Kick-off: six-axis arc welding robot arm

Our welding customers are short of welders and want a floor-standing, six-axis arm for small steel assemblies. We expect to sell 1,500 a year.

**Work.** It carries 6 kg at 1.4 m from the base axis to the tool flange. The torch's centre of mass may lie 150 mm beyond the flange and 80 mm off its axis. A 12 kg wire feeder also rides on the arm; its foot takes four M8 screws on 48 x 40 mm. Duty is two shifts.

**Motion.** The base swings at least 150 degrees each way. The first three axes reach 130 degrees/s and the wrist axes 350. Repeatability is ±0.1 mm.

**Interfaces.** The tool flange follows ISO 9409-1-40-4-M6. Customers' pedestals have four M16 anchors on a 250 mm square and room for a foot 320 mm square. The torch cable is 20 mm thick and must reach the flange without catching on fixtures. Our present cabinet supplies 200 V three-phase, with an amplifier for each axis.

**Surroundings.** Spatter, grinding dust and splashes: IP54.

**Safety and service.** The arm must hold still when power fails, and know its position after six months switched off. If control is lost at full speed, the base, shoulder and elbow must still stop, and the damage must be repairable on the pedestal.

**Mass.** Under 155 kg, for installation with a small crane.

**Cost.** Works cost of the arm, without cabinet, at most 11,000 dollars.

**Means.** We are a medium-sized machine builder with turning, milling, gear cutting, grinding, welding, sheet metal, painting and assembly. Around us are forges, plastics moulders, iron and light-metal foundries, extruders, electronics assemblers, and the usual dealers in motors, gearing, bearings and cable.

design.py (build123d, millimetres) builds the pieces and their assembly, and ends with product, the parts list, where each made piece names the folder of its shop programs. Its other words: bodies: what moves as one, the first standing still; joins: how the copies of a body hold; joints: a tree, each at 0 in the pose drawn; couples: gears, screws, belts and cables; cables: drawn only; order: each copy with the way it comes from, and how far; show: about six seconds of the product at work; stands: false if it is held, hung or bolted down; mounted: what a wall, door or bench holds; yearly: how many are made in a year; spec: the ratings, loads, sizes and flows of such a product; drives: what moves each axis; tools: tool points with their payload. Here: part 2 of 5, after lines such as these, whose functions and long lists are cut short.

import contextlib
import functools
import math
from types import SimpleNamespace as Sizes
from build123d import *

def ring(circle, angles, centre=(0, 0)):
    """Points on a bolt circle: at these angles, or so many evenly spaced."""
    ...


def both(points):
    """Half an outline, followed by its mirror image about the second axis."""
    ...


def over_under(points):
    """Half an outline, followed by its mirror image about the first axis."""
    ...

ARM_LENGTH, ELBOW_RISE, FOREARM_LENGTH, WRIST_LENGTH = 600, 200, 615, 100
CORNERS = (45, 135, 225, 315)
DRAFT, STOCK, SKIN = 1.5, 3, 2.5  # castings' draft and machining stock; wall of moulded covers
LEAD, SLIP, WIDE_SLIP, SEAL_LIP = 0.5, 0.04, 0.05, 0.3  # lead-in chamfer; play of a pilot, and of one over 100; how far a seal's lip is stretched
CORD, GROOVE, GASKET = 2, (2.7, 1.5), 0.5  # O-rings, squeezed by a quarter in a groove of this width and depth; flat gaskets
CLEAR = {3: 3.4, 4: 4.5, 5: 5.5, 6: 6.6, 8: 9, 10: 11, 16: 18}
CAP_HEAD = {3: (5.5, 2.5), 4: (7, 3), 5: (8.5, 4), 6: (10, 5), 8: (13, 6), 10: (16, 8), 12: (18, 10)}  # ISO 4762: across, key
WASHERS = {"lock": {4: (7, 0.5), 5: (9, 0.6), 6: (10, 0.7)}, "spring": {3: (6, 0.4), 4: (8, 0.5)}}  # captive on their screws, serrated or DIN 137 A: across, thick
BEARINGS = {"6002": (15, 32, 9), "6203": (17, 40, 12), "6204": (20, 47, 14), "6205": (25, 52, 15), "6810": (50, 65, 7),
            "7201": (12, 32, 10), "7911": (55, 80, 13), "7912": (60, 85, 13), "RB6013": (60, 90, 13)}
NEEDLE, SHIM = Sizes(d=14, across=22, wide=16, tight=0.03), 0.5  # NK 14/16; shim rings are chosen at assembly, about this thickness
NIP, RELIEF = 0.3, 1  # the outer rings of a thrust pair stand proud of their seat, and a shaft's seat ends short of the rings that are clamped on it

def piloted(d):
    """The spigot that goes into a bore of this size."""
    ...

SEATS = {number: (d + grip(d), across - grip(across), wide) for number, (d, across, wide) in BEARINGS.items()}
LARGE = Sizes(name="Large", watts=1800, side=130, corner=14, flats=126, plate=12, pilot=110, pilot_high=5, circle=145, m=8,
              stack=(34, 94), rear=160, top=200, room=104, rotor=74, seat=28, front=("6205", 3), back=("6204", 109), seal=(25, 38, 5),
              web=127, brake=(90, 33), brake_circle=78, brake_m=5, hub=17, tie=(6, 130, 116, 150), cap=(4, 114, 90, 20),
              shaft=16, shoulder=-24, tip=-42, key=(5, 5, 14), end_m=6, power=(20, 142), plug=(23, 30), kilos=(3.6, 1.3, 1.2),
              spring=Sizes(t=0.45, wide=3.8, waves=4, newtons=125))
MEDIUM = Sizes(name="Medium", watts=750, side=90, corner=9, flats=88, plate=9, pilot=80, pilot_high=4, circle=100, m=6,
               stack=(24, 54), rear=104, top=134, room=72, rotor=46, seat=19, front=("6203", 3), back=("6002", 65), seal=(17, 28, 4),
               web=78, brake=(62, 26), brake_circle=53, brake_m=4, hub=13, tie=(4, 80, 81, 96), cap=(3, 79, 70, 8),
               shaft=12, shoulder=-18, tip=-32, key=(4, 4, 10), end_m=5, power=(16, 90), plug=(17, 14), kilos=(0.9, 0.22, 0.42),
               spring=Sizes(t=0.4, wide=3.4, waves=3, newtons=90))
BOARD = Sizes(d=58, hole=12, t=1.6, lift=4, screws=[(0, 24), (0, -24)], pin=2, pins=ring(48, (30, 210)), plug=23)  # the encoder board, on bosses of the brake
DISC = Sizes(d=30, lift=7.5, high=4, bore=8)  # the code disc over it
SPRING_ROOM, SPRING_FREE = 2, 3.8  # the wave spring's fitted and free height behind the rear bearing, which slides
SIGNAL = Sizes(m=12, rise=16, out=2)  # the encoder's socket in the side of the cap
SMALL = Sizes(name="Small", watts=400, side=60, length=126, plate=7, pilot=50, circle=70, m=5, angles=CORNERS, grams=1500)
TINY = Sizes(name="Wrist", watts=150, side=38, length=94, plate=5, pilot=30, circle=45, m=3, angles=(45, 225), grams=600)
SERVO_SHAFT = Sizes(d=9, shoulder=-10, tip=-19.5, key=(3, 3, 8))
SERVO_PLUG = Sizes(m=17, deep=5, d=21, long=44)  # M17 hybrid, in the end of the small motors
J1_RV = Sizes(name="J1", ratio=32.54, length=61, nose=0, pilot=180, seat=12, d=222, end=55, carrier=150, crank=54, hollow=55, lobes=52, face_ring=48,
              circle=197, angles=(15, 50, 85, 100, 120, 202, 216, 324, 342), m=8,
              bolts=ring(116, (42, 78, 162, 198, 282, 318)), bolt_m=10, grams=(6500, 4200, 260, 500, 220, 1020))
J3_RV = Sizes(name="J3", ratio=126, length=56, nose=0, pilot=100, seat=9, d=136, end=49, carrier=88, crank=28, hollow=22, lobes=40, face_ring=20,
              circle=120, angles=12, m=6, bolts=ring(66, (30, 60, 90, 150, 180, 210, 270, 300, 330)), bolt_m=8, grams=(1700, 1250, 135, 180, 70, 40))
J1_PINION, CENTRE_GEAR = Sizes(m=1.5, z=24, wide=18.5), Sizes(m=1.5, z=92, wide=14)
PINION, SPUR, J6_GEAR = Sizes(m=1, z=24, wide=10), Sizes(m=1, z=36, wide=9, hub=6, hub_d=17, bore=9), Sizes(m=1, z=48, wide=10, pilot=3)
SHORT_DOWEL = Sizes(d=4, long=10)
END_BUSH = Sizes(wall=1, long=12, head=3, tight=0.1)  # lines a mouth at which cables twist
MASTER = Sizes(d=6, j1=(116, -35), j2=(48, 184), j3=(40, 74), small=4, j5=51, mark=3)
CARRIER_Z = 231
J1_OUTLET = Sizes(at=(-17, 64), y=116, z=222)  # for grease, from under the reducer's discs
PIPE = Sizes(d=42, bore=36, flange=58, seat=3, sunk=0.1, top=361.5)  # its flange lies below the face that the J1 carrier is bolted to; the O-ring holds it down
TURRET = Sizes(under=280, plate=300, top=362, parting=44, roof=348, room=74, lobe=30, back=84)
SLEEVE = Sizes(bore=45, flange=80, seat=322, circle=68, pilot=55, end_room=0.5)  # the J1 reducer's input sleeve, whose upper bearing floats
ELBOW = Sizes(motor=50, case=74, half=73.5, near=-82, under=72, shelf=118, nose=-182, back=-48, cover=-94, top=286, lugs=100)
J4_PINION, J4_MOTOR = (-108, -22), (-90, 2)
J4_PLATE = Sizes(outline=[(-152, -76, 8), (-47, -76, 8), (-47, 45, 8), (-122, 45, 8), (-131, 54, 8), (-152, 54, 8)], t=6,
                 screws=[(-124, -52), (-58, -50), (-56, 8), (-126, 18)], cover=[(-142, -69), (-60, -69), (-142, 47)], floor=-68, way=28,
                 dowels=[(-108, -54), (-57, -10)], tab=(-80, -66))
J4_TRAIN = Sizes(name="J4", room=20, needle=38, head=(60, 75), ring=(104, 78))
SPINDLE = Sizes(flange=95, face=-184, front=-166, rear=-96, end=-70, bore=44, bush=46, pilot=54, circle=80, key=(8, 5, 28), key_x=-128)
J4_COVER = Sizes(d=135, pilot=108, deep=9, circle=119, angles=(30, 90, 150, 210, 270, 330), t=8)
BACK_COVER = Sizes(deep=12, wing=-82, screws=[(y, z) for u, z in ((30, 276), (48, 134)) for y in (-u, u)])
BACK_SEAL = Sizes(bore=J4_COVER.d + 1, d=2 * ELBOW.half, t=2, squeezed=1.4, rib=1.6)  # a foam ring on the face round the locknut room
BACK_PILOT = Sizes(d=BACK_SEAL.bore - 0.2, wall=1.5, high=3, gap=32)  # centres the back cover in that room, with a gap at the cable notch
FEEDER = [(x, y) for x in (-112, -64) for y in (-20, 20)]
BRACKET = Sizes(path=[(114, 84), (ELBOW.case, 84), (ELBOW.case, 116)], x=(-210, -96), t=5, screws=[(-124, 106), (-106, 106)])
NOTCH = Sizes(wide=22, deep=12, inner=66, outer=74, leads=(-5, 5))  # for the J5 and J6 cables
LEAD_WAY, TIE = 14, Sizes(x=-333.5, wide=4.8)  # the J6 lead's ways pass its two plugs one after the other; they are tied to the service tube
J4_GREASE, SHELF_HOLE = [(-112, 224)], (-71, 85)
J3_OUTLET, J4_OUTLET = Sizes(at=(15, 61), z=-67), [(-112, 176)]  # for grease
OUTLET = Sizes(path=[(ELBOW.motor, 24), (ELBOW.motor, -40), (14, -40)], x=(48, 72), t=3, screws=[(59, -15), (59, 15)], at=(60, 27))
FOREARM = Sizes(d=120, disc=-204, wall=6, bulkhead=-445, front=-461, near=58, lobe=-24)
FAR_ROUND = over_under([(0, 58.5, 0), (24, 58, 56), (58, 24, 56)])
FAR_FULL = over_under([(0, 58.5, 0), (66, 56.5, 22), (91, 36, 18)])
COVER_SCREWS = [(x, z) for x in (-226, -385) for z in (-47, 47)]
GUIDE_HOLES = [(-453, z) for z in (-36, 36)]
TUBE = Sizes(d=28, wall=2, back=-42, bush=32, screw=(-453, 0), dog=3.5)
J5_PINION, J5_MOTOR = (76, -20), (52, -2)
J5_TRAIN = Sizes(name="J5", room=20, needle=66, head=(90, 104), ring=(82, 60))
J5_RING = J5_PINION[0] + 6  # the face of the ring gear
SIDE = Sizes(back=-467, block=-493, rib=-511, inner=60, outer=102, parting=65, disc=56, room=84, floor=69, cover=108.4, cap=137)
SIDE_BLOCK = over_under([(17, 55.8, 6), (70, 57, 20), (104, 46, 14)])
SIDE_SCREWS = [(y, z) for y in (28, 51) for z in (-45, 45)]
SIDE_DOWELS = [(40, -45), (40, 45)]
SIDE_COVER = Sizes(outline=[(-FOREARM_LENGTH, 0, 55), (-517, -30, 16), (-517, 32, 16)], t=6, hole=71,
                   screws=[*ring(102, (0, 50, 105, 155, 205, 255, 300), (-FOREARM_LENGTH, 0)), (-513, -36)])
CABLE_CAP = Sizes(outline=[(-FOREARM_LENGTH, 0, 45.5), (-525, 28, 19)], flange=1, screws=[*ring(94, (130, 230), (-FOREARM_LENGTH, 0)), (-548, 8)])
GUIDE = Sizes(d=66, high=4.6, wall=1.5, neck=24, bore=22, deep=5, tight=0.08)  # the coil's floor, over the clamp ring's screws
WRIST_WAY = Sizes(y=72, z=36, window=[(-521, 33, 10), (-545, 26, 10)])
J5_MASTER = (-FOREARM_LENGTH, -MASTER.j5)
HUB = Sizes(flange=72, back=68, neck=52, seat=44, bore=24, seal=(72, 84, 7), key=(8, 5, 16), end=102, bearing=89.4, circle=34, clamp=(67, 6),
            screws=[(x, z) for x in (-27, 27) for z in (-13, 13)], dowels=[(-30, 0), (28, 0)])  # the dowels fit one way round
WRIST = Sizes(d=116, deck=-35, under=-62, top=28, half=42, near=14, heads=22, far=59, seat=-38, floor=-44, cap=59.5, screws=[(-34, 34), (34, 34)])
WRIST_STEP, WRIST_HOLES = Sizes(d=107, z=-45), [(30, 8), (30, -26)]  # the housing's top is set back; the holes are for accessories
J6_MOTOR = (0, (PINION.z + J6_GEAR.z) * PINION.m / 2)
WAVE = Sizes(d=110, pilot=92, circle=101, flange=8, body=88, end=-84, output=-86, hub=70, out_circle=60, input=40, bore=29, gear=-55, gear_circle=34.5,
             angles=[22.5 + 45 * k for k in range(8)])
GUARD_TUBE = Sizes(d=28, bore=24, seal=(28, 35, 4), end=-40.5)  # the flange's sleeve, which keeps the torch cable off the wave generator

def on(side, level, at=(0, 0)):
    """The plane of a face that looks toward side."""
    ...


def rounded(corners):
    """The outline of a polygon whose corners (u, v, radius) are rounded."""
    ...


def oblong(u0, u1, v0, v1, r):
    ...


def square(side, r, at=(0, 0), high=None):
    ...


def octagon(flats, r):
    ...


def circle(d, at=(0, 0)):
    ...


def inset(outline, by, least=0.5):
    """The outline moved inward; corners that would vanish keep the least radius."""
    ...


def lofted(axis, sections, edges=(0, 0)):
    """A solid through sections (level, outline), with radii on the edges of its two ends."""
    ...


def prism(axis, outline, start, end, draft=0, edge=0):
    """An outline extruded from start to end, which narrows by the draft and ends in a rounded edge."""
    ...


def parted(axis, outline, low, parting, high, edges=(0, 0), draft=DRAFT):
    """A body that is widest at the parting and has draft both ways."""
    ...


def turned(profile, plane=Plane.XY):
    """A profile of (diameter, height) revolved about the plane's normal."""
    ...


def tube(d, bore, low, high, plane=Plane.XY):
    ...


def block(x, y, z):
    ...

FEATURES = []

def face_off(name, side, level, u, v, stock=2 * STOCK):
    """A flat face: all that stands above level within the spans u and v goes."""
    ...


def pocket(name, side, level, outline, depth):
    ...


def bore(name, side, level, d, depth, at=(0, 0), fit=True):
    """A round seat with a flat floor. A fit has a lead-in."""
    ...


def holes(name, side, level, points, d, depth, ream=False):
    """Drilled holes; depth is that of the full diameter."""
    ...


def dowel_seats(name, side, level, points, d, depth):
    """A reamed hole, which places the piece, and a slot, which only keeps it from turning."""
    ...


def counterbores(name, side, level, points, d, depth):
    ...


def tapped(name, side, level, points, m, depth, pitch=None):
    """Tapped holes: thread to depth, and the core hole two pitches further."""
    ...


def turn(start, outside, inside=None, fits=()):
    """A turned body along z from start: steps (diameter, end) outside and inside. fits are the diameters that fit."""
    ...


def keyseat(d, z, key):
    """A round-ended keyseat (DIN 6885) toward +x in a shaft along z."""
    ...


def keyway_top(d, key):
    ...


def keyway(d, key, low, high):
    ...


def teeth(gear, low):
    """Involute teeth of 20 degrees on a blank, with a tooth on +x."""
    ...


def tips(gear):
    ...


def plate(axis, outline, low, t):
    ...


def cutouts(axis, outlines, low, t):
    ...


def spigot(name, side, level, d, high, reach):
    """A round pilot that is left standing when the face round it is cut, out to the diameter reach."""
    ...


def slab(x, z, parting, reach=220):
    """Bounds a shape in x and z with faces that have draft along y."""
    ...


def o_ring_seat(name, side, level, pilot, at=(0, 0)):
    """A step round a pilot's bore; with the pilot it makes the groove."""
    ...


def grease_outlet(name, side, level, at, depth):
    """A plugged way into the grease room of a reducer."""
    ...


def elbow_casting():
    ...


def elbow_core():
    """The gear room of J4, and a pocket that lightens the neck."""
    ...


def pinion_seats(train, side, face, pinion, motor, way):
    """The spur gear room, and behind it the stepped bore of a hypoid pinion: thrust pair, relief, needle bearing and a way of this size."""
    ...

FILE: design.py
def make_elbow_housing():
    axis = (0, ELBOW_RISE)
    with BuildPart() as part:
        add(elbow_casting())
        add(elbow_core(), mode=Mode.SUBTRACT)
        pocket("J3 reducer seat", "+Y", ELBOW.case + STOCK, circle(J3_RV.d + 10), STOCK)
        pocket("bracket seat", "+Y", ELBOW.case + STOCK, oblong(-146, BRACKET.x[1] + 4, 70, 130, 11), STOCK)
        bore("J3 reducer pilot", "+Y", ELBOW.case, J3_RV.pilot, J3_RV.seat + 1)
        bore("J3 motor pilot", "+Y", ELBOW.case - J3_RV.seat - 1, MEDIUM.pilot, 18)
        tapped("J3 case screws", "+Y", ELBOW.case, ring(J3_RV.circle, J3_RV.angles), J3_RV.m, ELBOW.case - ELBOW.motor + STOCK + 2)
        tapped("clamp bracket", "+Y", ELBOW.case, BRACKET.screws, 6, 14)
        holes("J3 mastering", "+Y", ELBOW.case + STOCK, [MASTER.j3], MASTER.d, 12, ream=True)
        pocket("J3 motor seat", "-Y", ELBOW.motor - STOCK, oblong(-52, 85, -52, 52, 11), STOCK)
        o_ring_seat("J3 motor", "-Y", ELBOW.motor, MEDIUM.pilot)
        tapped("air outlet bracket", "-Y", ELBOW.motor, OUTLET.screws, 5, 10)
        tapped("J3 motor", "-Y", ELBOW.motor, ring(MEDIUM.circle, CORNERS), MEDIUM.m, 14)
        tapped("accessory hole", "-Y", ELBOW.near, [SHELF_HOLE], 8, 12)
        holes("J4 witness mark", "-Y", -62.5, [(ELBOW.nose + 5, ELBOW_RISE)], MASTER.mark, 2.5)
        face_off("nose", "-X", ELBOW.nose, (-70, 70), (ELBOW_RISE - 70, ELBOW_RISE + 70), 5)
        bore("J4 seal", "-X", ELBOW.nose, 110, 10, axis)
        bore("spindle flange room", "-X", ELBOW.nose + 10, 100, 6, axis, fit=False)
        bore("front bearing", "-X", SPINDLE.front, *SEATS["7912"][1:], axis)
        face_off("back", "+X", ELBOW.back, (-85, 85), (ELBOW.shelf - 5, 300), 5)
        bore("locknut room", "+X", ELBOW.back, BACK_SEAL.bore, ELBOW.back - ELBOW.cover, axis, fit=False)
        bore("bearing cover pilot", "+X", ELBOW.cover, J4_COVER.pilot, J4_COVER.deep, axis)
        pocket("cable notch", "+X", ELBOW.back, oblong(50, 90, ELBOW_RISE - NOTCH.wide / 2, ELBOW_RISE + NOTCH.wide / 2, 7), NOTCH.deep)
        tapped("bearing cover", "+X", ELBOW.cover, ring(J4_COVER.circle, J4_COVER.angles, axis), 5, 12)
        tapped("back cover", "+X", ELBOW.back, BACK_COVER.screws, 4, 10)
        pocket("motor plate seat", "-Z", ELBOW.under - 5, oblong(-150, -34, -96, 29, 11), 5)
        pinion_seats(J4_TRAIN, "-Z", ELBOW.under, J4_PINION, J4_MOTOR, 18)
        holes("motor plate dowels", "-Z", ELBOW.under, J4_PLATE.dowels, SHORT_DOWEL.d, 7, ream=True)
        tapped("motor plate", "-Z", ELBOW.under, J4_PLATE.screws, 4, 12)
        grease_outlet("J3", "-Z", J3_OUTLET.z, J3_OUTLET.at, 33)
        face_off("feeder seat", "+Z", ELBOW.top, (-140, -30), (-50, 50), 6)
        tapped("feeder", "+Z", ELBOW.top, FEEDER, 8, 12)
        for side, sign, points in (("-Y", -1, J4_GREASE), ("+Y", 1, J4_OUTLET)):
            counterbores("J4 grease port seat", side, sign * (ELBOW.half + 2), points, 16, 5)
            tapped("J4 grease port", side, sign * (ELBOW.half - 3), points, 8, 27)
    return part.part


def clamp_screws(clamp, spin=0):
    return ring(clamp.pitch, (spin, spin + 180), clamp.at)


def forearm_shell(wall):
    """The forearm's far half, or the room in it."""
    def half(corners):
        corners = [(u - (wall + 1) * (u == 0) * bool(wall), v, r) for u, v, r in corners]
        return inset(rounded(corners), wall)
    return lofted("X", [(SPINDLE.face - 8, half(FAR_ROUND)), (-208, half(FAR_ROUND)), (-304, half(FAR_FULL)), (FOREARM.front + 6, half(FAR_FULL))])


@functools.cache
def forearm_casting():
    bulkhead = rounded(over_under([(FOREARM.lobe, 16, 8), (-1, 59.5, 3), (66, 57.5, 22), (92, 36.5, 18)]))
    with BuildPart() as part:
        add(forearm_shell(0))
        add(forearm_shell(FOREARM.wall) & slab((FOREARM.bulkhead, FOREARM.disc), (-80, 80), 0), mode=Mode.SUBTRACT)
        add(tube(FOREARM.d, 0, -220, -170, on("+X", 0)) & slab((FOREARM.disc, SPINDLE.face + 4), (-80, 80), 0))
        add(prism("X", bulkhead, FOREARM.front - 14, FOREARM.bulkhead + 20) & slab((FOREARM.front - 4, FOREARM.bulkhead), (-80, 80), 0))
        add([prism("Y", [(x, z, 5.5), (x, z * 1.12, 5)], 0, 42 if x > -300 else 76, -2) & forearm_shell(2) for x, z in COVER_SCREWS])
    return part.part


def make_forearm():
    with BuildPart() as part:
        add(forearm_casting())
        face_off("spindle face", "+X", SPINDLE.face, (-70, 70), (-70, 70), 5)
        bore("spindle pilot", "+X", SPINDLE.face, SPINDLE.pilot, 5)
        bore("harness way", "+X", SPINDLE.face - 5, SPINDLE.bush, 17)
        tapped("spindle screws", "+X", SPINDLE.face, ring(SPINDLE.circle, [22.5 + 45 * k for k in range(8)]), 6, 14)
        face_off("side arm face", "-X", FOREARM.front, (-35, 100), (-70, 70), 5)
        pocket("J5 motor way", "-X", FOREARM.front, square(SMALL.side + 2, 7, J5_MOTOR), 19)
        bore("service tube", "-X", FOREARM.front, TUBE.d + SLIP, 18)
        holes("J6 cable way", "-X", FOREARM.front, [(WRIST_WAY.y, WRIST_WAY.z)], LEAD_WAY + 2, 18)
        tapped("side arm", "-X", FOREARM.front, SIDE_SCREWS, 6, 19)
        dowel_seats("dowel", "-X", FOREARM.front, SIDE_DOWELS, 5, 9)
        tapped("cover", "-Y", 0, COVER_SCREWS, 4, 10)
        tapped("tube set screw", "-Y", FOREARM.lobe, [TUBE.screw], 5, 12)
        counterbores("accessory seats", "-Y", FOREARM.lobe, GUIDE_HOLES, 9, 17)
        tapped("accessory holes", "-Y", FOREARM.lobe + 17, GUIDE_HOLES, 5, 8)
        holes("J4 witness mark", "-Y", -FOREARM.d / 2, [(SPINDLE.face - 6, 0)], MASTER.mark, 1.5)
    return part.part


@functools.cache
def side_arm_casting():
    x = -FOREARM_LENGTH
    outline = [(x, 0, SIDE.disc + 1), (-545, -249, -200), (-485, -45, 8), (-485, 45, 8), (-545, 249, -200)]
    with BuildPart() as part:
        add(parted("Y", outline, SIDE.inner - 2, SIDE.parting, SIDE.outer + 2, (3, 0)))
        add(prism("X", rounded(SIDE_BLOCK), SIDE.block - 22, SIDE.back + 12) & slab((SIDE.block - 4, SIDE.back + 4), (-80, 80), SIDE.parting))
        add(prism("Y", square(42, 6, (SIDE.rib + 18, J5_PINION[1])), SIDE.parting, SIDE.inner - 6, DRAFT))  # round the thrust bearings
        add(prism("Y", circle(SIDE.room - 2 * STOCK, (x, 0)), SIDE.outer + 3, SIDE.floor + STOCK, 3, 3), mode=Mode.SUBTRACT)
        add(prism("Y", WRIST_WAY.window[::-1], SIDE.outer + 3, SIDE.inner + 6, 3, 3), mode=Mode.SUBTRACT)
    return part.part


def make_side_arm():
    axis = (-FOREARM_LENGTH, 0)
    with BuildPart() as part:
        add(side_arm_casting())
        face_off("motor plate face", "+X", SIDE.back, (5, 110), (-70, 70), 5)
        pinion_seats(J5_TRAIN, "+X", SIDE.back, J5_PINION, J5_MOTOR, 15)
        holes("J6 cable way", "+X", SIDE.back, [(WRIST_WAY.y, WRIST_WAY.z)], LEAD_WAY, 54)
        holes("forearm screws", "+X", SIDE.back, SIDE_SCREWS, CLEAR[6], 31)
        holes("dowels", "+X", SIDE.back, SIDE_DOWELS, 5, 9, ream=True)
        pocket("screw seats", "-Y", 16, oblong(SIDE.block - 30, SIDE.block, -75, 75, 11), SIDE.inner - 19.5)
        pocket("inner face", "-Y", SIDE.inner - 8, oblong(-695, SIDE.rib, -75, 75, 11), 8)
        bore("J5 seal", "-Y", SIDE.inner, *HUB.seal[1:], axis)
        pocket("cover face", "+Y", SIDE.outer + 8, oblong(-695, SIDE.block - 6, -75, 75, 11), 8)
        bore("crossed roller bearing", "+Y", SIDE.outer, BEARINGS["RB6013"][1] + SLIP / 2, SIDE.outer - HUB.bearing, axis)
        bore("ring gear room", "+Y", HUB.bearing, SIDE.room, HUB.bearing - SIDE.floor, axis, fit=False)
        bore("seal shoulder", "+Y", SIDE.floor, HUB.flange + 6, 3, axis, fit=False)
        tapped("cover", "+Y", SIDE.outer, SIDE_COVER.screws, 4, 11)
        holes("J5 mastering", "+Y", SIDE.outer, [J5_MASTER], MASTER.small, SIDE.outer - SIDE.inner + 1, ream=True)
    return part.part


@functools.cache
def wrist_casting():
    tower = rounded([(-WRIST.half, WRIST.near - 1, 14), (WRIST.half, WRIST.near - 1, 14), (WRIST.half, WRIST.far + 2.5, 5), (-WRIST.half, WRIST.far + 2.5, 5)])
    with BuildPart() as part:
        add(prism("Z", circle(WRIST.d + 1), WRIST.under - 2, WRIST_STEP.z, DRAFT, 3))
        add(prism("Z", circle(WRIST_STEP.d), WRIST_STEP.z - 2, WRIST.deck, 8, 4))
        add(prism("Z", inset(tower, -1.6), WRIST.under - 2, WRIST.top + 2, DRAFT))
        add(prism("Z", square(34, 8, J6_MOTOR), WRIST.top + 3, WRIST.seat + 2, 2, 3), mode=Mode.SUBTRACT)
        add(prism("Z", circle(WAVE.pilot - 5), WRIST.under - 3, WRIST.floor - 2, 3, 3), mode=Mode.SUBTRACT)
    return part.part


def make_wrist_body():
    with BuildPart() as part:
        add(wrist_casting())
        face_off("reducer face", "-Z", WRIST.under, (-70, 70), (-70, 70), 2)
        bore("gear room", "-Z", WRIST.under, WAVE.pilot, WRIST.floor - WRIST.under)
        bore("pinion room", "-Z", WRIST.under, tips(PINION) + 2, WRIST.seat - WRIST.under + 3, J6_MOTOR, fit=False)
        bore("guard tube seal", "-Z", WRIST.floor, *GUARD_TUBE.seal[1:])
        holes("service way", "-Z", WRIST.floor + GUARD_TUBE.seal[2], [(0, 0)], GUARD_TUBE.bore, 6)
        tapped("reducer", "-Z", WRIST.under, ring(WAVE.circle, WAVE.angles), 4, 10)
        tapped("J6 motor", "-Z", WRIST.under, ring(TINY.circle, TINY.angles[:1], J6_MOTOR), TINY.m, 27)
        tapped("J6 motor", "-Z", WRIST.floor, ring(TINY.circle, TINY.angles[1:], J6_MOTOR), TINY.m, 9)
        face_off("cap face", "+Z", WRIST.top, (-50, 50), (0, 70), 2)
        pocket("motor room", "+Z", WRIST.top, square(TINY.side + 2, 6.5, J6_MOTOR), WRIST.top - WRIST.seat)
        bore("J6 motor pilot", "+Z", WRIST.seat, TINY.pilot, 3, J6_MOTOR)
        tapped("cap", "+Z", WRIST.top, WRIST.screws, 4, 10)
        face_off("hub face", "+Y", WRIST.far, (-55, 55), (-75, 35), 5)
        pocket("J6 cable way", "+Y", WRIST.far, square(TINY.side + 2, 11), 9)
        dowel_seats("hub dowel", "+Y", WRIST.far, HUB.dowels, SHORT_DOWEL.d, 7)
        holes("J5 mastering", "+Y", WRIST.far, [(0, -MASTER.j5)], MASTER.small, 5, ream=True)
        counterbores("hub screw seats", "-Y", WRIST.near - 4, HUB.screws, 11, WRIST.heads - WRIST.near + 4)
        holes("hub screws", "-Y", WRIST.heads, HUB.screws, CLEAR[6], WRIST.far - WRIST.heads + 4)
        tapped("accessory holes", "+X", WRIST.half + 1, WRIST_HOLES, 4, 8)
        holes("J6 witness mark", "-Y", -WRIST.d / 2 - 0.5, [(0, WRIST.under + 5)], MASTER.mark, 1.5)
    return part.part


# ---- Moulded covers: each is its outer form, less the room in it.

def wells(side, rim, points, m, high, floor=3):
    """Screw wells that rise from the rim toward side: the recesses, the bosses round them, and the holes."""
    d = CAP_HEAD[m][0] + 1.5
    cone = lambda low, across, slope: [turned([(0, low), (across, low), (across + slope * high, high), (0, high)], on(side, rim, p)) for p in points]
    return cone(floor, d, 0.04), cone(0, d + 4, 0.04), [tube(CLEAR[m], 0, -1, floor + 1, on(side, rim, p)) for p in points]


def cover(form, room):
    with BuildPart() as part:
        add(form)
        add(room, mode=Mode.SUBTRACT)
    return part.part


def forearm_cover_shell(wall):
    near = FOREARM.near
    rows = [(FOREARM.disc + 2 + wall, near, 24, 58.5, 26, 40), (-250, near, 24, 58.5, 28, 24), (-362, near, 24, 58.5, 28, 24), (FOREARM.bulkhead - 2 - wall, 23, 16, 57, 5, 8)]
    sections = [(x, inset(rounded(over_under([(wall + bool(wall), top, 0), (-shoulder, top - 0.035 * shoulder, r), (-out, flat, r)])), wall))
                for x, out, flat, top, shoulder, r in rows]
    return lofted("X", sections) & block((FOREARM.bulkhead + 0.5 - wall, FOREARM.disc - 0.5 + wall), (-80, 80), (-80, 80))


@functools.cache
def forearm_cover_forms():
    recesses, bosses, ways = wells("-Y", 0, COVER_SCREWS, 4, 60)
    return forearm_cover_shell(0).cut(*recesses), forearm_cover_shell(SKIN).cut(*bosses).fuse(*ways)


def make_forearm_cover():
    return cover(*forearm_cover_forms())


def back_cover_outline(half):
    return rounded(both([(52, 116, 14), (half - 8, 130, 12), (half, 166, 12), (half, 236, 6), (37, 289, 6)]))

@functools.cache
def back_cover_forms():
    """Its screw bosses stand on the housing, a pilot centres it, and a round rib inside its wall squeezes the gasket."""
    rim, half = ELBOW.back, ELBOW.half + 4.5
    outline, seat = back_cover_outline(half), TUBE.back - rim
    recesses, bosses, ways = wells("+X", rim, BACK_COVER.screws, 4, 14)
    axis = on("+X", rim, (0, ELBOW_RISE))
    wing = prism("X", oblong(-half + 0.2, -half + 3.6, 166, 232, 1.5), rim + 1, BACK_COVER.wing, 1)
    mouth = turned([(0, 0), (TUBE.d + 1, 0), (TUBE.d + 1.4, seat + 1), (42, BACK_COVER.deep + 1), (0, BACK_COVER.deep + 1)], axis)
    collar = turned([(0, 0), (TUBE.bush + 5, 0), (TUBE.bush + 5.5, seat), (46, BACK_COVER.deep), (0, BACK_COVER.deep)], axis)
    middle, tip, root = (BACK_SEAL.bore + BACK_SEAL.d) / 2, BACK_SEAL.rib, BACK_SEAL.rib + 0.3
    rib = turned([(middle - tip, BACK_SEAL.squeezed), (middle + tip, BACK_SEAL.squeezed), (middle + root, BACK_COVER.deep), (middle - root, BACK_COVER.deep)], axis)
    outer, inner = BACK_PILOT.d, BACK_PILOT.d - 2 * BACK_PILOT.wall
    skirt = turned([(inner, 0), (outer, 0), (outer + 0.3, BACK_COVER.deep), (inner - 0.3, BACK_COVER.deep)], axis)
    pilot = turned([(inner + 0.1, -BACK_PILOT.high), (outer - 2 * LEAD, -BACK_PILOT.high), (outer, LEAD - BACK_PILOT.high), (outer, 0), (inner, 0)], axis)
    gap = prism("X", square(BACK_PILOT.gap, 0, (outer / 2, ELBOW_RISE)), rim - BACK_PILOT.high - 1, rim + 1, 3)
    form = prism("X", outline, rim, rim + BACK_COVER.deep, 3, 4).fuse(wing, pilot.cut(gap)).cut(mouth, *recesses)
    return form, prism("X", inset(outline, 3.8), rim - 1, rim + BACK_COVER.deep - SKIN, 3, 1.5).cut(collar, rib, skirt.fuse(pilot), *bosses).fuse(*ways)


def make_back_cover():
    with BuildPart() as part:
        add(cover(*back_cover_forms()))
        bore("tube bush", "-X", ELBOW.back, TUBE.bush, TUBE.back - ELBOW.back, (0, ELBOW_RISE))
    return part.part


@functools.cache
def motor_cover_forms():
    rim = ELBOW.under - J4_PLATE.t
    rows = [(rim, -150, -49, -63, 40), (12, -127, -50, -62, 39), (J4_PLATE.floor, -125, -52, -60, 37)]
    shell = lambda wall: [(z + (1 if z == rim else wall * (z < 0)) * bool(wall), oblong(x0 + wall, x1 - wall, y0 + wall, y1 - wall, 8 - wall)) for z, x0, x1, y0, y1 in rows]
    edge = J4_PLATE.outline[0][1]
    tab = [prism("Z", oblong(*J4_PLATE.tab, edge - 3, y, 1), rim, z, 3) for y, z in ((edge + 3, rim - 3), (edge - 0.3, rim + 5))]  # it reaches over the motor plate's edge
    form = lofted("Z", shell(0), (0, 5)).fuse(prism("Z", rounded(J4_PLATE.outline), rim, rim - 3, 3), *tab)
    plug_way = tube(J4_PLATE.way, 0, -1, SKIN + 1, on("+Z", J4_PLATE.floor, J4_MOTOR))
    return form, lofted("Z", shell(SKIN), (0, 2.5)).fuse(plug_way, *(tube(CLEAR[4], 0, rim - 3.5, rim + 1, on("+Z", 0, p)) for p in J4_PLATE.cover))


def make_motor_cover():
    return cover(*motor_cover_forms())


def cable_cap_flange():
    """With two ears, which keep their screws outside the coil."""
    (drum, neck), (upper, lower) = inset(CABLE_CAP.outline, -CABLE_CAP.flange), ((*p, 6) for p in CABLE_CAP.screws[:2])
    return [neck, drum, upper, drum, lower, drum]


@functools.cache
def cable_cap_forms():
    recesses, bosses, ways = wells("+Y", SIDE.cover, CABLE_CAP.screws, 4, SIDE.cap - SIDE.cover + 1)
    form = prism("Y", CABLE_CAP.outline, SIDE.cover, SIDE.cap, 3, 4).fuse(prism("Y", cable_cap_flange(), SIDE.cover, SIDE.cover + 3, 3)).cut(*recesses)
    return form, prism("Y", inset(CABLE_CAP.outline, 2), SIDE.cover - 1, SIDE.cap - 2, 3, 2).cut(*bosses).fuse(*ways)


def make_cable_cap():
    return cover(*cable_cap_forms())


@functools.cache
def coil_guide_forms():
    """Its skirt stands on the clamp ring at z = 0, and its neck is pressed into that ring's bore."""
    neck, skirt, under, draft = GUIDE.neck + GUIDE.tight, GUIDE.d - 2 * GUIDE.wall, GUIDE.high - GUIDE.wall, 0.15
    form = turned([(GUIDE.bore + draft, -GUIDE.deep), (neck - 0.4, -GUIDE.deep), (neck, 0.6 - GUIDE.deep), (neck, 0), (GUIDE.d, 0), (GUIDE.d - draft, GUIDE.high),
                   (GUIDE.bore + draft, GUIDE.high), (GUIDE.bore, 0)])
    return form.fillet(2, form.edges().group_by(Axis.Z)[-1].filter_by(GeomType.CIRCLE)), turned([(neck, 0), (skirt, 0), (skirt - draft, under), (neck + draft, under)])


def make_coil_guide():
    return cover(*coil_guide_forms())


def wrist_cap_outline(half=WRIST.half - 1, lean=0):
    return rounded(both([(half, WRIST.near + lean, 13), (half, WRIST.far - lean, 7)]))


@functools.cache
def wrist_cap_forms():
    rows = [(WRIST.top, WRIST.half - 1), (WRIST.top + 12, WRIST.half - 3), (WRIST.cap, 28)]
    def shell(wall):
        return [(z - (1 if z == WRIST.top else wall * (z == WRIST.cap)) * bool(wall), inset(wrist_cap_outline(half, 0.025 * (z - WRIST.top)), wall)) for z, half in rows]
    recesses, bosses, ways = wells("+Z", WRIST.top, WRIST.screws, 4, 36)
    return lofted("Z", shell(0), (0, 3)).cut(*recesses), lofted("Z", shell(2), (0, 1)).cut(*bosses).fuse(*ways)


def make_wrist_cap():
    return cover(*wrist_cap_forms())


def signal_face(motor):
    return motor.flats / 2 + SIGNAL.out


@functools.cache
def encoder_cap_forms(name):
    """The socket's boss is toward +x."""
    motor = LARGE if name == LARGE.name else MEDIUM
    m, bolt_circle, flats, skirt = motor.cap
    rim, top, face = motor.rear, motor.top, signal_face(motor)
    screws = ring(bolt_circle, CORNERS)
    form = prism("Z", octagon(motor.flats, 4), rim, rim + skirt, 3, 2).fuse(
        prism("Z", octagon(flats, 5), rim + 1, top, 2, 3), prism("Z", oblong(20, face + 0.5, -15, 15, 3), rim, top - 2, 1, 2))
    rib = lambda y: prism("Z", oblong(-flats / 2 - 3, -flats / 2 + 2, y - 1, y + 1, 0.9), rim + skirt - 1, top - 6, 1)
    panel = prism("Z", square(0.6 * flats, 3, (-3, 0), 0.45 * flats), top + 0.2, top - 0.5, 10)
    form = form.fuse(*(Rot(0, 0, a) * rib(y) for a in (-90, 0, 90) for y in (-4, 4))).cut(panel)
    seat = WASHERS["spring"][m][0] + 0.4
    seats = [turned([(0, 3), (seat, 3), (seat + 0.4, skirt + 1), (0, skirt + 1)], on("+Z", rim, p)) for p in screws]
    bosses = [turned([(0, 0), (CAP_HEAD[m][0] + 5, 0), (CAP_HEAD[m][0] + 5.6, skirt), (0, skirt)], on("+Z", rim, p)) for p in screws]
    room = prism("Z", octagon(motor.flats - 2 * SKIN, 2), rim - 1, rim + skirt - SKIN, 3).cut(*bosses).fuse(
        prism("Z", octagon(flats - 4, 3), rim, top - SKIN, 2, 1), prism("Z", oblong(22, face - 4.8, -12.5, 12.5, 1.5), rim - 1, top - 2 - SKIN, 1),
        *(tube(CLEAR[m], 0, -1, 4, on("+Z", rim, p)) for p in screws))
    return form.cut(*seats), room


def encoder_cap(motor):
    with BuildPart() as part:
        add(cover(*encoder_cap_forms(motor.name)))
        counterbores("socket seat", "+X", signal_face(motor) + 1, [(0, motor.rear + SIGNAL.rise)], 18, 1)
        tapped("socket", "+X", signal_face(motor), [(0, motor.rear + SIGNAL.rise)], SIGNAL.m, 7, 1)
    return part.part


def make_large_encoder_cap():
    return encoder_cap(LARGE)


def make_medium_encoder_cap():
    return encoder_cap(MEDIUM)



def tie_points(motor):
    return ring(motor.tie[2], [a - 22.5 for a in CORNERS])


def flange_floor(motor):
    return motor.front[1] + BEARINGS[motor.front[0]][2] + 1.5


@functools.cache
def motor_flange_casting(name):
    motor = LARGE if name == LARGE.name else MEDIUM
    foot = rounded([(*p, motor.corner) for p in ring(motor.side * math.sqrt(2), CORNERS)])
    with BuildPart() as part:
        add(prism("Z", foot, -1.5, motor.plate + 0.5, DRAFT, 1.5))
        add(prism("Z", inset(octagon(motor.flats, 4), -0.5), 2, motor.stack[0] + 1.5, DRAFT))
        add(prism("Z", circle(motor.pilot + 4), 0, -motor.pilot_high - 1.5, 3))
        add(prism("Z", circle(motor.room - 3), motor.stack[0] + 2, flange_floor(motor), 3, 3), mode=Mode.SUBTRACT)
    return part.part


def motor_flange(motor):
    (_, across, wide), low = SEATS[motor.front[0]], motor.front[1]
    with BuildPart() as part:
        add(motor_flange_casting(motor.name))
        face_off("stator face", "+Z", motor.stack[0], (-70, 70), (-70, 70), 2)
        bore("stator pilot", "+Z", motor.stack[0], motor.room, motor.stack[0] - low - wide)
        bore("front bearing", "+Z", low + wide, across, wide)
        bore("shaft way", "+Z", low, motor.seal[1] - 3, low + motor.pilot_high + 2, fit=False)
        tapped("tie screws", "+Z", motor.stack[0], tie_points(motor), motor.tie[0], 2.5 * motor.tie[0] + 1)
        counterbores("screw seats", "+Z", motor.plate + 1, ring(motor.circle, CORNERS), CAP_HEAD[motor.m][0] + 1, 2)
        holes("mounting holes", "+Z", motor.plate - 1, ring(motor.circle, CORNERS), CLEAR[motor.m], motor.plate + 1)
        face_off("pilot's end", "-Z", -motor.pilot_high, (-70, 70), (-70, 70), 2)
        spigot("mounting face and pilot", "-Z", -motor.pilot_high, piloted(motor.pilot), motor.pilot_high, 1.42 * motor.side)
        bore("shaft seal", "-Z", -motor.pilot_high, motor.seal[1], motor.seal[2])
    return part.part


def make_large_motor_flange():
    return motor_flange(LARGE)


def make_medium_motor_flange():
    return motor_flange(MEDIUM)


@functools.cache
def motor_housing_casting(name):
    motor = LARGE if name == LARGE.name else MEDIUM
    front, bearing = motor.stack[1], motor.back[1]
    with BuildPart() as part:
        add(parted("Z", inset(octagon(motor.flats, 4), -0.3), front - 1.5, motor.power[1] - 4, motor.rear + 1.5, draft=1.1))
        add(prism("Z", circle(motor.room - 3), front - 2, bearing - 1.5, 3, 3), mode=Mode.SUBTRACT)
        add(prism("Z", circle(BEARINGS[motor.back[0]][1] - 3), front, motor.web - 4.5, 3, 2), mode=Mode.SUBTRACT)
        add(prism("Z", circle(motor.brake[0] - 3), motor.rear + 2, motor.web + 1.5, 2, 3), mode=Mode.SUBTRACT)
    return part.part


def lead_way(motor):
    return (motor.brake[0] / 2 - 0.5, 0)


def motor_housing(motor):
    (_, across, wide), front = BEARINGS[motor.back[0]], motor.stack[1]
    m, _, _, seat = motor.tie
    with BuildPart() as part:
        add(motor_housing_casting(motor.name))
        face_off("stator face", "-Z", front, (-70, 70), (-70, 70), 2)
        bore("stator pilot", "-Z", front, motor.room, motor.back[1] - front)
        bore("rear bearing", "-Z", motor.back[1], across + SLIP / 2, wide + SPRING_ROOM)
        bore("shaft way", "-Z", motor.back[1] + wide + SPRING_ROOM, across - 8, 5, fit=False)
        face_off("cap face", "+Z", motor.rear, (-70, 70), (-70, 70), 2)
        bore("brake pilot", "+Z", motor.rear, motor.brake[0], motor.rear - motor.web)
        counterbores("lead way", "+Z", motor.rear, [lead_way(motor)], 7, motor.rear - motor.back[1] + 1)
        counterbores("tie screw seats", "+Z", motor.rear, tie_points(motor), CAP_HEAD[m][0] + 1, motor.rear - seat)
        holes("tie screws", "+Z", seat, tie_points(motor), CLEAR[m], seat - front + 1)
        tapped("brake", "+Z", motor.web, ring(motor.brake_circle, (60, 180, 300)), motor.brake_m, motor.web - motor.back[1] + 2)
        tapped("cap", "+Z", motor.rear, ring(motor.cap[1], CORNERS), motor.cap[0], 2.5 * motor.cap[0] + 1)
        counterbores("socket seat", "+X", motor.flats / 2 + 1, [(0, motor.power[1])], motor.power[0] + 6, 2)
        tapped("power socket", "+X", motor.flats / 2 - 1, [(0, motor.power[1])], motor.power[0], (motor.flats - motor.brake[0]) / 2 + 3, 1.5)
    return part.part


def make_large_motor_housing():
    return motor_housing(LARGE)


def make_medium_motor_housing():
    return motor_housing(MEDIUM)


def make_wave_spring(motor):
    """Preloads both bearings. It is drawn as fitted, with its crests a little way into the housing and the outer ring."""
    spring, d, sunk = motor.spring, BEARINGS[motor.back[0]][1] - 0.6, 0.15
    rise, steps = SPRING_ROOM + 2 * sunk - spring.t, 8 * spring.waves
    levels = [rise * (1 - math.cos(math.pi * k / 4)) / 2 - sunk for k in range(steps)]
    rims = [Edge.make_spline([Vector(*p, z) for p, z in zip(ring(across, steps), levels)], periodic=True) for across in (d, d - 2 * spring.wide)]
    return bought_part(Solid.extrude(Face.make_surface_from_curves(*rims), Vector(0, 0, spring.t)))


def brake_top(motor):
    return motor.web + motor.brake[1]


def shaft_end(motor):
    return brake_top(motor) + DISC.lift + DISC.high - 0.5


def brake_key(motor):
    return (5, 5, 12) if motor.hub > 15 else (4, 4, 10)


def motor_shaft(motor):
    (front, _, front_wide), (back, _, back_wide) = SEATS[motor.front[0]], SEATS[motor.back[0]]
    with BuildPart() as part:
        turn(motor.tip, [(motor.shaft, motor.shoulder), (front, motor.front[1] + front_wide), (motor.seat + 3, motor.stack[0]), (motor.seat, motor.back[1]),
                         (back, motor.web), (motor.hub, motor.web + 15), (10, brake_top(motor) + DISC.lift), (DISC.bore, shaft_end(motor))],
             fits=(motor.shaft, front, motor.seat, back))
        keyseat(motor.shaft, (motor.tip + motor.shoulder) / 2, motor.key)
        keyseat(motor.hub, motor.web + 7.5, brake_key(motor))
        tapped("pinion screw", "-Z", motor.tip, [(0, 0)], motor.end_m, 14)
        tapped("code disc screw", "+Z", shaft_end(motor), [(0, 0)], 4, 10)
    return part.part


def make_large_motor_shaft():
    return motor_shaft(LARGE)


def make_medium_motor_shaft():
    return motor_shaft(MEDIUM)


def bought_part(solids, less=()):
    with BuildPart() as part:
        add(solids)
        if less:
            add(list(less), mode=Mode.SUBTRACT)
    return part.part


def rods(points, d, low, high):
    return [tube(d, 0, low, high, on("+Z", 0, p)) for p in points]


def slot(d, key, low, high):
    return block((0, keyway_top(d, key)), (-key[0] / 2, key[0] / 2), (low, high))


def make_stator(motor):
    """Lamination stack with a pilot and the end windings at each end."""
    (low, high), gap, pilot = motor.stack, motor.rotor + 1.4, piloted(motor.room)
    heads = motor.side / 13
    winding = turned([(gap + 4, low - heads), (pilot - 8, low - heads), (pilot - 4, low - 2), (pilot, low - 2), (pilot, high + 2), (pilot - 4, high + 2),
                      (pilot - 8, high + heads), (gap + 4, high + heads)])
    return bought_part([prism("Z", octagon(motor.flats, 4), low, high), winding], [tube(gap, 0, low - 1, high + 1), *rods(tie_points(motor), CLEAR[motor.tie[0]], low - 1, high + 1)])


def make_rotor(motor):
    """Magnet sleeve with eight poles."""
    gaps = [Rot(0, 0, 45 * k) * block((motor.rotor / 2 - 3, motor.rotor), (-1, 1), (0, 200)) for k in range(8)]
    return bought_part(tube(motor.rotor, motor.seat + SLIP, *motor.stack), gaps)


def make_brake(motor):
    """Spring-applied brake: fixed plate, armature and coil body, with two bosses and two pins for the encoder board. It closes round the shaft."""
    low, top, d = motor.web, brake_top(motor), piloted(motor.brake[0])
    screws, inner, board = ring(motor.brake_circle, (60, 180, 300)), motor.brake_circle - 10, top + BOARD.lift
    body = turned([(motor.hub + 9, low), (d, low), (d, top), (10.4, top), (10.4, low + 16), (motor.hub + 9, low + 16), (motor.hub + 9, low + 9.05),
                   (inner, low + 9.05), (inner, low + 2.95), (motor.hub + 9, low + 2.95)])
    return bought_part([body, *rods(BOARD.screws, 6, top - 1, board), *rods(BOARD.pins, 4, top - 1, board), *rods(BOARD.pins, BOARD.pin - SLIP, top, board + BOARD.t)],
                       [*rods(screws, CLEAR[motor.brake_m], low - 1, top), *rods(screws, CAP_HEAD[motor.brake_m][0] + 1, low + 16, top + 1),
                        *rods(BOARD.screws, 3, top - 4, board), block((d / 2 - 5, d), (-6, 6), (low - 1, top + 1))])


def cap_gasket(motor):
    """Seals the encoder cap, and shuts the brake's dust out of it."""
    with BuildPart() as part:
        plate("Z", octagon(motor.flats - 1, 4), motor.rear, GASKET)
        cutouts("Z", [circle(12), *(circle(6.4, p) for p in BOARD.screws), *(circle(4.4, p) for p in BOARD.pins),
                      *(circle(CLEAR[motor.cap[0]], p) for p in ring(motor.cap[1], CORNERS))], motor.rear, GASKET)
    return part.part


def make_large_cap_gasket():
    return cap_gasket(LARGE)


def make_medium_cap_gasket():
    return cap_gasket(MEDIUM)


def make_brake_disc(motor):
    low, hub, inner = motor.web, motor.hub + 8, motor.brake_circle - 11
    disc = turned([(motor.hub + SLIP, low + 0.5), (hub, low + 0.5), (hub, low + 3), (inner, low + 3), (inner, low + 9), (hub, low + 9), (hub, low + 15), (motor.hub + SLIP, low + 15)])
    return bought_part(disc, [slot(motor.hub, brake_key(motor), low, low + 16)])


def make_code_disc():
    return bought_part(turned([(DISC.bore + SLIP, 0), (13, 0), (13, 0.8), (DISC.d, 0.8), (DISC.d, 1.8), (13, 1.8), (13, DISC.high + 1.5), (CLEAR[4], DISC.high + 1.5),
                               (CLEAR[4], DISC.high), (DISC.bore + SLIP, DISC.high)]))


def make_encoder_board():
    with BuildPart() as part:
        with BuildSketch():
            Circle(BOARD.d / 2)
            Circle(BOARD.hole / 2, mode=Mode.SUBTRACT)
            with Locations(*BOARD.screws):
                Circle(1.6, mode=Mode.SUBTRACT)
            with Locations(*BOARD.pins):
                Circle(BOARD.pin / 2, mode=Mode.SUBTRACT)
        extrude(amount=BOARD.t)
    return part.part


# ---- Finished servo motors

def servo_levels(servo):
    """Where the stator begins and ends, and where the brake ends."""
    return round(0.16 * servo.length), round(0.54 * servo.length), round(0.8 * servo.length)


def make_servo_case(servo):
    """Case with its two bearings, and the stator inside."""
    front, back, brake = servo_levels(servo)
    screws, d = ring(servo.circle, servo.angles), SERVO_SHAFT.d + 3
    flutes = [prism("Z", [(x, y, CAP_HEAD[servo.m][0] / 2 + 0.6), (1.5 * x, 1.5 * y, CAP_HEAD[servo.m][0] / 2 + 0.6)], servo.plate, servo.length) for x, y in ring(servo.circle, CORNERS)]
    room = turned([(0, -4), (d + 0.1, -4), (d + 0.1, front - 3), (0.52 * servo.side, front - 3), (0.52 * servo.side, back + 3), (d + 0.1, back + 3), (d + 0.1, back + 10),
                   (0.76 * servo.side, back + 10), (0.76 * servo.side, brake + 1), (0, brake + 1)])
    return bought_part([prism("Z", square(servo.side, 6.5 if servo is SMALL else 6), 0, brake), tube(servo.pilot - SLIP, 0, -2.5, 1)],
                       [room, *flutes, *rods(screws, CLEAR[servo.m], -1, servo.plate + 1)])


def make_servo_rotor(servo):
    front, back, brake = servo_levels(servo)
    d, key = SERVO_SHAFT.d + 3, SERVO_SHAFT.key
    body = turned([(0, SERVO_SHAFT.tip), (SERVO_SHAFT.d - SLIP, SERVO_SHAFT.tip), (SERVO_SHAFT.d - SLIP, SERVO_SHAFT.shoulder), (d, SERVO_SHAFT.shoulder), (d, front - 2.95),
                   (d + 4, front - 2.95), (d + 4, front), (0.5 * servo.side, front), (0.5 * servo.side, back), (d + 4, back), (d + 4, back + 2.95), (d, back + 2.95), (d, back + 11),
                   (0.6 * servo.side, back + 11), (0.6 * servo.side, back + 13), (8, back + 13), (8, brake + 6), (0.5 * servo.side, brake + 6), (0.5 * servo.side, brake + 7), (0, brake + 7)])
    fitted_key = Pos(SERVO_SHAFT.d / 2, 0, (SERVO_SHAFT.tip + SERVO_SHAFT.shoulder) / 2) * make_key(key)
    return bought_part([body, fitted_key], [tube(3, 0, SERVO_SHAFT.tip, SERVO_SHAFT.tip + 9)])


def make_servo_brake(servo):
    _, back, brake = servo_levels(servo)
    return bought_part(tube(0.76 * servo.side, 10, back + 13.3, brake))


def make_servo_encoder(servo):
    brake, socket = servo_levels(servo)[2], [tube(SERVO_PLUG.m, 0, servo.length - SERVO_PLUG.deep, servo.length)] * (servo is SMALL)
    return bought_part(prism("Z", octagon(servo.side - 3, 3), brake, servo.length, 0, 2), [tube(0.6 * servo.side, 0, brake - 1, servo.length - 7), *socket])


# ---- Cycloidal reducers

def rv_levels(rv):
    """The two flanges of the carrier, between which the discs run."""
    return rv.nose + 14, rv.nose + 23, rv.length - 19


def rv_posts(rv, more=0):
    inner, outer = rv.hollow / 2 + 7, rv.carrier / 2 - 4
    r = (outer - inner) / 2
    spread = 18 if rv is J1_RV else 6
    return [[(*p, r + more) for p in ring(inner + outer, (a - spread, a + spread))] for a in (60, 180, 300)]


def ring_groove(d, low):
    return tube(d - 0.4 + 2 * GROOVE[0], d - 0.4, low, low + GROOVE[1])


def make_rv_case(rv):
    low, a, b = rv_levels(rv)
    race, pins = rv.carrier + 14, rv.carrier + 10
    body = turned([(race if rv is J1_RV else rv.pilot - 5, 2), (rv.pilot - 1, 2), (piloted(rv.pilot), 2.5), (piloted(rv.pilot), rv.seat), (rv.d - 2, rv.seat), (rv.d, rv.seat + 1), (rv.d, rv.end - 2), (rv.d - 4, rv.end),
                   (rv.carrier + 1, rv.end), (rv.carrier + 1, b + 9), (race, b + 9), (race, b), (pins, b), (pins, a), (race, a), (race, low), (race if rv is J1_RV else rv.pilot - 5, low)])
    groove = ring_groove(rv.pilot + 2, rv.seat)
    screws = ring(rv.circle, rv.angles)
    if rv is J1_RV:
        return bought_part(body, [groove, *rods([(x, -y) for x, y in screws], rv.m, rv.seat - 1, rv.seat + 22)])
    return bought_part(body, [groove, *rods(screws, CLEAR[rv.m], 0, rv.end), *rods(screws, CAP_HEAD[rv.m][0] + 1, rv.seat + 3 * rv.m + 2, rv.end + 1)])


def make_rv_carrier(rv):
    low, a, b = rv_levels(rv)
    flange = turned([(0, b), (rv.carrier, b), (rv.carrier, b + 9.05), (rv.carrier + 0.8, b + 9.05), (rv.carrier + 0.8, rv.end), (piloted(rv.carrier), rv.end),
                     (piloted(rv.carrier), rv.length - 0.5), (rv.carrier - 1, rv.length), (0, rv.length)])
    body = [tube(rv.carrier, 0, low, a), flange, *(prism("Z", post, a - 1, b + 1) for post in rv_posts(rv))]
    less = [*rods(ring(2 * rv.crank, 3), rv.crank / 3 + 0.1, low - 1, b + 7), ring_groove(rv.face_ring, rv.length - GROOVE[1])]
    if rv is J1_RV:
        less += [tube(rv.hollow + 0.1, 0, 0, b + 6), tube(SLEEVE.bore, 0, 0, rv.length), *rods(rv.bolts, CLEAR[rv.bolt_m], 0, rv.length), *rods(rv.bolts, 17, 0, 26),
                 *rods([(J1_OUTLET.at[0], -J1_OUTLET.at[1])], 5, b - 1, rv.length)]
    else:
        less += [tube(rv.hollow + 1, 0, 0, a), tube(rv.hollow - 6, 0, 0, rv.length), *rods(rv.bolts, rv.bolt_m, b + 2, rv.length)]
    return bought_part(body, less)


def make_rv_bearing(rv):
    return bought_part(tube(rv.carrier + 14, rv.carrier + 0.1, 0, 9))


def make_rv_disc(rv):
    r, steps = rv.carrier / 2 + 3.5, 4 * rv.lobes
    rim = Wire([Edge.make_spline([Vector(r + 1.2 * math.cos(math.pi * k / 2), 0, 0).rotate(Axis.Z, 360 * k / steps) for k in range(steps)], periodic=True)])
    _, a, b = rv_levels(rv)
    thick = (b - a) / 2 - 0.6
    return bought_part(Solid.extrude(Face(rim), Vector(0, 0, thick)),
                       [tube(rv.hollow + 4, 0, -1, 20), *rods(ring(2 * rv.crank, 3), rv.crank / 2 + 0.1, -1, 20), *(prism("Z", post, -1, 20) for post in rv_posts(rv, 1.5))])


def make_rv_crank(rv):
    low, a, b = rv_levels(rv)
    gear, d = 2 * rv.crank - rv.hollow - (7.4 if rv is J1_RV else 0.4), rv.crank / 3
    return bought_part(turned([(0, low - 8), (gear, low - 8), (gear, low - 1), (d, low - 1), (d, a), (rv.crank / 2, a), (rv.crank / 2, b), (d, b), (d, b + 6), (0, b + 6)]))


def make_input_gear(rv, motor, start):
    """Keyed on the motor's shaft; start is where that shaft's shoulder lies."""
    end = start + motor.shoulder - motor.tip + 0.5
    body = turned([(motor.shaft + SLIP, start), (rv.hollow, start), (rv.hollow, end + 4), (CLEAR[motor.end_m], end + 4), (CLEAR[motor.end_m], end), (motor.shaft + SLIP, end)])
    return bought_part(body, [slot(motor.shaft, motor.key, start - 1, end)])


def make_input_sleeve():
    """Hollow input gear of the J1 reducer, in the robot's heights."""
    top = CARRIER_Z + J1_RV.length
    foot, d = top - rv_levels(J1_RV)[2] - 6, J1_RV.hollow
    body = turned([(SLEEVE.bore, foot), (d, foot), (d, top - 13.9), (d + 7, top - 13.9), (d + 7, SLEEVE.seat - 10), (SLEEVE.flange, SLEEVE.seat - 10), (SLEEVE.flange, SLEEVE.seat),
                   (SLEEVE.pilot - SLIP, SLEEVE.seat), (SLEEVE.pilot - SLIP, TURRET.roof - 1), (54, TURRET.roof - 1), (54, TURRET.roof), (SEATS["6810"][0], TURRET.roof),
                   (SEATS["6810"][0], TURRET.roof + 7), (SLEEVE.bore, TURRET.roof + 7)])
    return bought_part(body, rods(ring(SLEEVE.circle, 6), 5, SLEEVE.seat - 10, SLEEVE.seat))


# ---- Gears

def make_j1_pinion():
    with BuildPart() as part:
        turn(0, [(tips(J1_PINION), J1_PINION.wide)], [(LARGE.shaft + SLIP, J1_PINION.wide)], fits=(LARGE.shaft + SLIP,))
        keyway(LARGE.shaft, LARGE.key, 0, J1_PINION.wide)
        teeth(J1_PINION, 0)
    return part.part


def make_centre_gear():
    with BuildPart() as part:
        turn(0, [(tips(CENTRE_GEAR), CENTRE_GEAR.wide)], [(SLEEVE.pilot, 7), (110, CENTRE_GEAR.wide)], fits=(SLEEVE.pilot,))
        holes("sleeve screws", "+Z", 7, ring(SLEEVE.circle, 6), CLEAR[5], 8)
        teeth(CENTRE_GEAR, 0)
    return part.part


def make_servo_pinion():
    with BuildPart() as part:
        turn(0, [(tips(PINION), PINION.wide)], [(SERVO_SHAFT.d, PINION.wide)], fits=(SERVO_SHAFT.d,))
        keyway(SERVO_SHAFT.d, SERVO_SHAFT.key, 0, PINION.wide)
        teeth(PINION, 0)
    return part.part


def make_spur_gear():
    with BuildPart() as part:
        turn(0, [(tips(SPUR), SPUR.wide), (SPUR.hub_d, SPUR.wide + SPUR.hub)], [(SPUR.bore, SPUR.wide + SPUR.hub)], fits=(SPUR.bore,))
        keyway(SPUR.bore, SERVO_SHAFT.key, 0, SPUR.wide + SPUR.hub)
        teeth(SPUR, 0)
    return part.part


def make_j6_gear():
    with BuildPart() as part:
        turn(0, [(tips(J6_GEAR), J6_GEAR.wide)], [(WAVE.input, J6_GEAR.pilot), (WAVE.bore, J6_GEAR.wide)], fits=(WAVE.input,))
        holes("input screws", "+Z", J6_GEAR.wide, ring(WAVE.gear_circle, 4), CLEAR[3], J6_GEAR.wide + 1)
        teeth(J6_GEAR, 0)
    return part.part


def make_hypoid_pinion(train):
    """z runs from the outer face of the rear bearing to the head."""
    d, _, wide = SEATS["7201"]
    seat, (start, tip), race, end = -SPUR.wide - SPUR.hub, train.head, NEEDLE.d - SLIP, train.needle + NEEDLE.wide
    shoulder = 2 * wide + SHIM
    body = turned([(0, seat - 4.3), (8, seat - 4.3), (8, seat + 0.5), (SPUR.bore - SLIP, seat + 0.5), (SPUR.bore - SLIP, RELIEF), (d, RELIEF), (d, shoulder), (17, shoulder),
                   (17, shoulder + 4), (race, shoulder + 4), (race, end), (10, end + 2), (10, start - 1), (11.6, start), (9.6, tip), (0, tip)])
    return bought_part([body, Pos(SPUR.bore / 2, 0, seat / 2) * make_key(SERVO_SHAFT.key)])


def make_j4_ring_gear():
    """Along the spindle; its teeth look toward the back."""
    (outer, inner), face, d = J4_TRAIN.ring, J4_PINION[0] - 6, BEARINGS["7911"][0] + SLIP
    front, _, wide = BEARINGS["7912"]
    start, end = SPINDLE.front + wide + SHIM, SPINDLE.rear - SHIM
    body = turned([(d, start + 2 * RELIEF), (front + 0.1, start + 2 * RELIEF), (front + 0.1, start), (67, start), (67, face - 16), (outer, face - 16), (outer, face), (inner, face), (inner, face - 5), (66, face - 5), (66, face + 4), (62.5, face + 4),
                   (62.5, end), (d, end)])
    return bought_part(body, [slot(BEARINGS["7911"][0], SPINDLE.key, start - 1, SPINDLE.rear + 1)])


def make_j5_ring_gear():
    """Keyed on the hub, and the seat of its bearing; its teeth look toward the wrist."""
    (outer, inner), (d, _, wide), back = J5_TRAIN.ring, SEATS["RB6013"], HUB.bearing - SHIM
    end = HUB.bearing + wide - RELIEF
    body = turned([(HUB.seat + SLIP, J5_RING), (HUB.neck + 1, J5_RING), (HUB.neck + 1, J5_RING + 1), (inner, J5_RING + 1), (inner, J5_RING), (outer, J5_RING), (outer, back - 1),
                   (68, back - 1), (68, back), (d, back), (d, end), (HUB.seat + SLIP, end)])
    return bought_part(body, [slot(HUB.seat, HUB.key, J5_RING - 1, HUB.end + 2)])


# ---- Strain-wave unit of J6, in the wrist's heights

def make_wave_case():
    top, flange = WRIST.under, WRIST.under - WAVE.flange
    body = turned([(WAVE.input + 4, top - 0.5), (WAVE.pilot - 6, top - 0.5), (WAVE.pilot - 6, top + 3), (WAVE.pilot - SLIP, top + 3), (WAVE.pilot - SLIP, top), (WAVE.d, top), (WAVE.d, flange), (WAVE.body, flange),
                   (WAVE.body, WAVE.end + 1), (WAVE.body - 2, WAVE.end), (WAVE.hub + 0.1, WAVE.end), (WAVE.hub + 0.1, -81), (WAVE.hub + 6, -78), (WAVE.hub + 0.1, -75), (WAVE.hub + 0.1, top - 4), (WAVE.input + 4, top - 4)])
    return bought_part(body, rods(ring(WAVE.circle, WAVE.angles), CLEAR[4], flange - 1, top + 1))


def make_wave_output():
    top = WRIST.under - 4.05
    body = turned([(52, top), (WAVE.hub, top), (WAVE.hub, -75.05), (WAVE.hub + 5.8, -78), (WAVE.hub, -80.95), (WAVE.hub, WAVE.output), (32, WAVE.output), (32, WAVE.output + 3), (36.1, WAVE.output + 3), (36.1, -76), (52, -76)])
    return bought_part(body, [*rods(ring(WAVE.out_circle, WAVE.angles), 4, WAVE.output, WAVE.output + 9),
                              *rods(ring(WAVE.out_circle, 1), SHORT_DOWEL.d, WAVE.output, WAVE.output + 6)])


def make_wave_generator():
    top, d = WRIST.under - 4.05, WAVE.input - SLIP
    body = turned([(WAVE.bore, WAVE.gear), (d, WAVE.gear), (d, top), (51.6, top), (51.6, -75.95), (36, -75.95), (36, -82), (WAVE.bore, -82)])
    return bought_part(body, rods(ring(WAVE.gear_circle, 4), 3, WAVE.gear - 8, WAVE.gear))


# ---- Shafts, flanges and bearing covers

def make_cable_pipe():
    with BuildPart() as part:
        turn(CARRIER_Z - PIPE.seat, [(PIPE.flange - SLIP, CARRIER_Z - PIPE.sunk), (PIPE.d, PIPE.top)], [(PIPE.bore, PIPE.top)], fits=(PIPE.d,))
    return part.part

def make_spindle():
    """z is the elbow's x."""
    (front, _, wide), rear = SEATS["7912"], BEARINGS["7911"][0]
    screws = ring(SPINDLE.circle, [22.5 + 45 * k for k in range(8)])
    with BuildPart() as part:
        turn(SPINDLE.face - 4, [(SPINDLE.pilot - SLIP, SPINDLE.face), (SPINDLE.flange, SPINDLE.front - 2), (66, SPINDLE.front), (front, SPINDLE.front + wide + SHIM + RELIEF), (rear, SPINDLE.end)],
             [(SPINDLE.bore, SPINDLE.end - END_BUSH.long - 1), (SPINDLE.bush, SPINDLE.end)], fits=(SPINDLE.flange, front, rear))
        FEATURES.append(Sizes(kind="male thread", d=rear, pitch=2, start=SPINDLE.end, end=SPINDLE.rear + BEARINGS["7911"][2] - 2))
        keyseat(rear, SPINDLE.key_x, SPINDLE.key)
        counterbores("screw seats", "+Z", SPINDLE.front - 2, screws, 11, 6)
        holes("forearm screws", "-Z", SPINDLE.face, screws, CLEAR[6], 11)
    return part.part


def make_j4_bearing_cover():
    """z is the elbow's x."""
    _, across, wide = SEATS["7911"]
    with BuildPart() as part:
        turn(ELBOW.cover - 6, [(piloted(J4_COVER.pilot), ELBOW.cover), (J4_COVER.d, ELBOW.cover + J4_COVER.t), (94, SPINDLE.rear + wide)],
             [(72, SPINDLE.rear), (across, SPINDLE.rear + wide)], fits=(piloted(J4_COVER.pilot), across))
        holes("housing screws", "+Z", ELBOW.cover + J4_COVER.t, ring(J4_COVER.circle, J4_COVER.angles), CLEAR[5], J4_COVER.t + 1)
    return part.part


def make_j5_hub():
    """z is the forearm's y."""
    with BuildPart() as part:
        turn(WRIST.far, [(HUB.flange, HUB.back), (HUB.neck, J5_RING), (HUB.seat, HUB.end)], [(44, WRIST.far + 5), (36, J5_PINION[0]), (HUB.bore, HUB.end)], fits=(HUB.flange, HUB.seat))
        keyseat(HUB.seat, (J5_RING + HUB.end) / 2, HUB.key)
        tapped("wrist screws", "-Z", WRIST.far, HUB.screws, 6, HUB.back - WRIST.far + 3)
        holes("wrist dowels", "-Z", WRIST.far, HUB.dowels, SHORT_DOWEL.d, 7, ream=True)
        tapped("clamp ring", "+Z", HUB.end, clamp_ring_screws(), 5, 12)
    return part.part


def clamp_ring_screws():
    """One is set aside, so that the ring with its lug fits one way only."""
    return ring(HUB.circle, (30, 100, 150, 210, 270, 330))
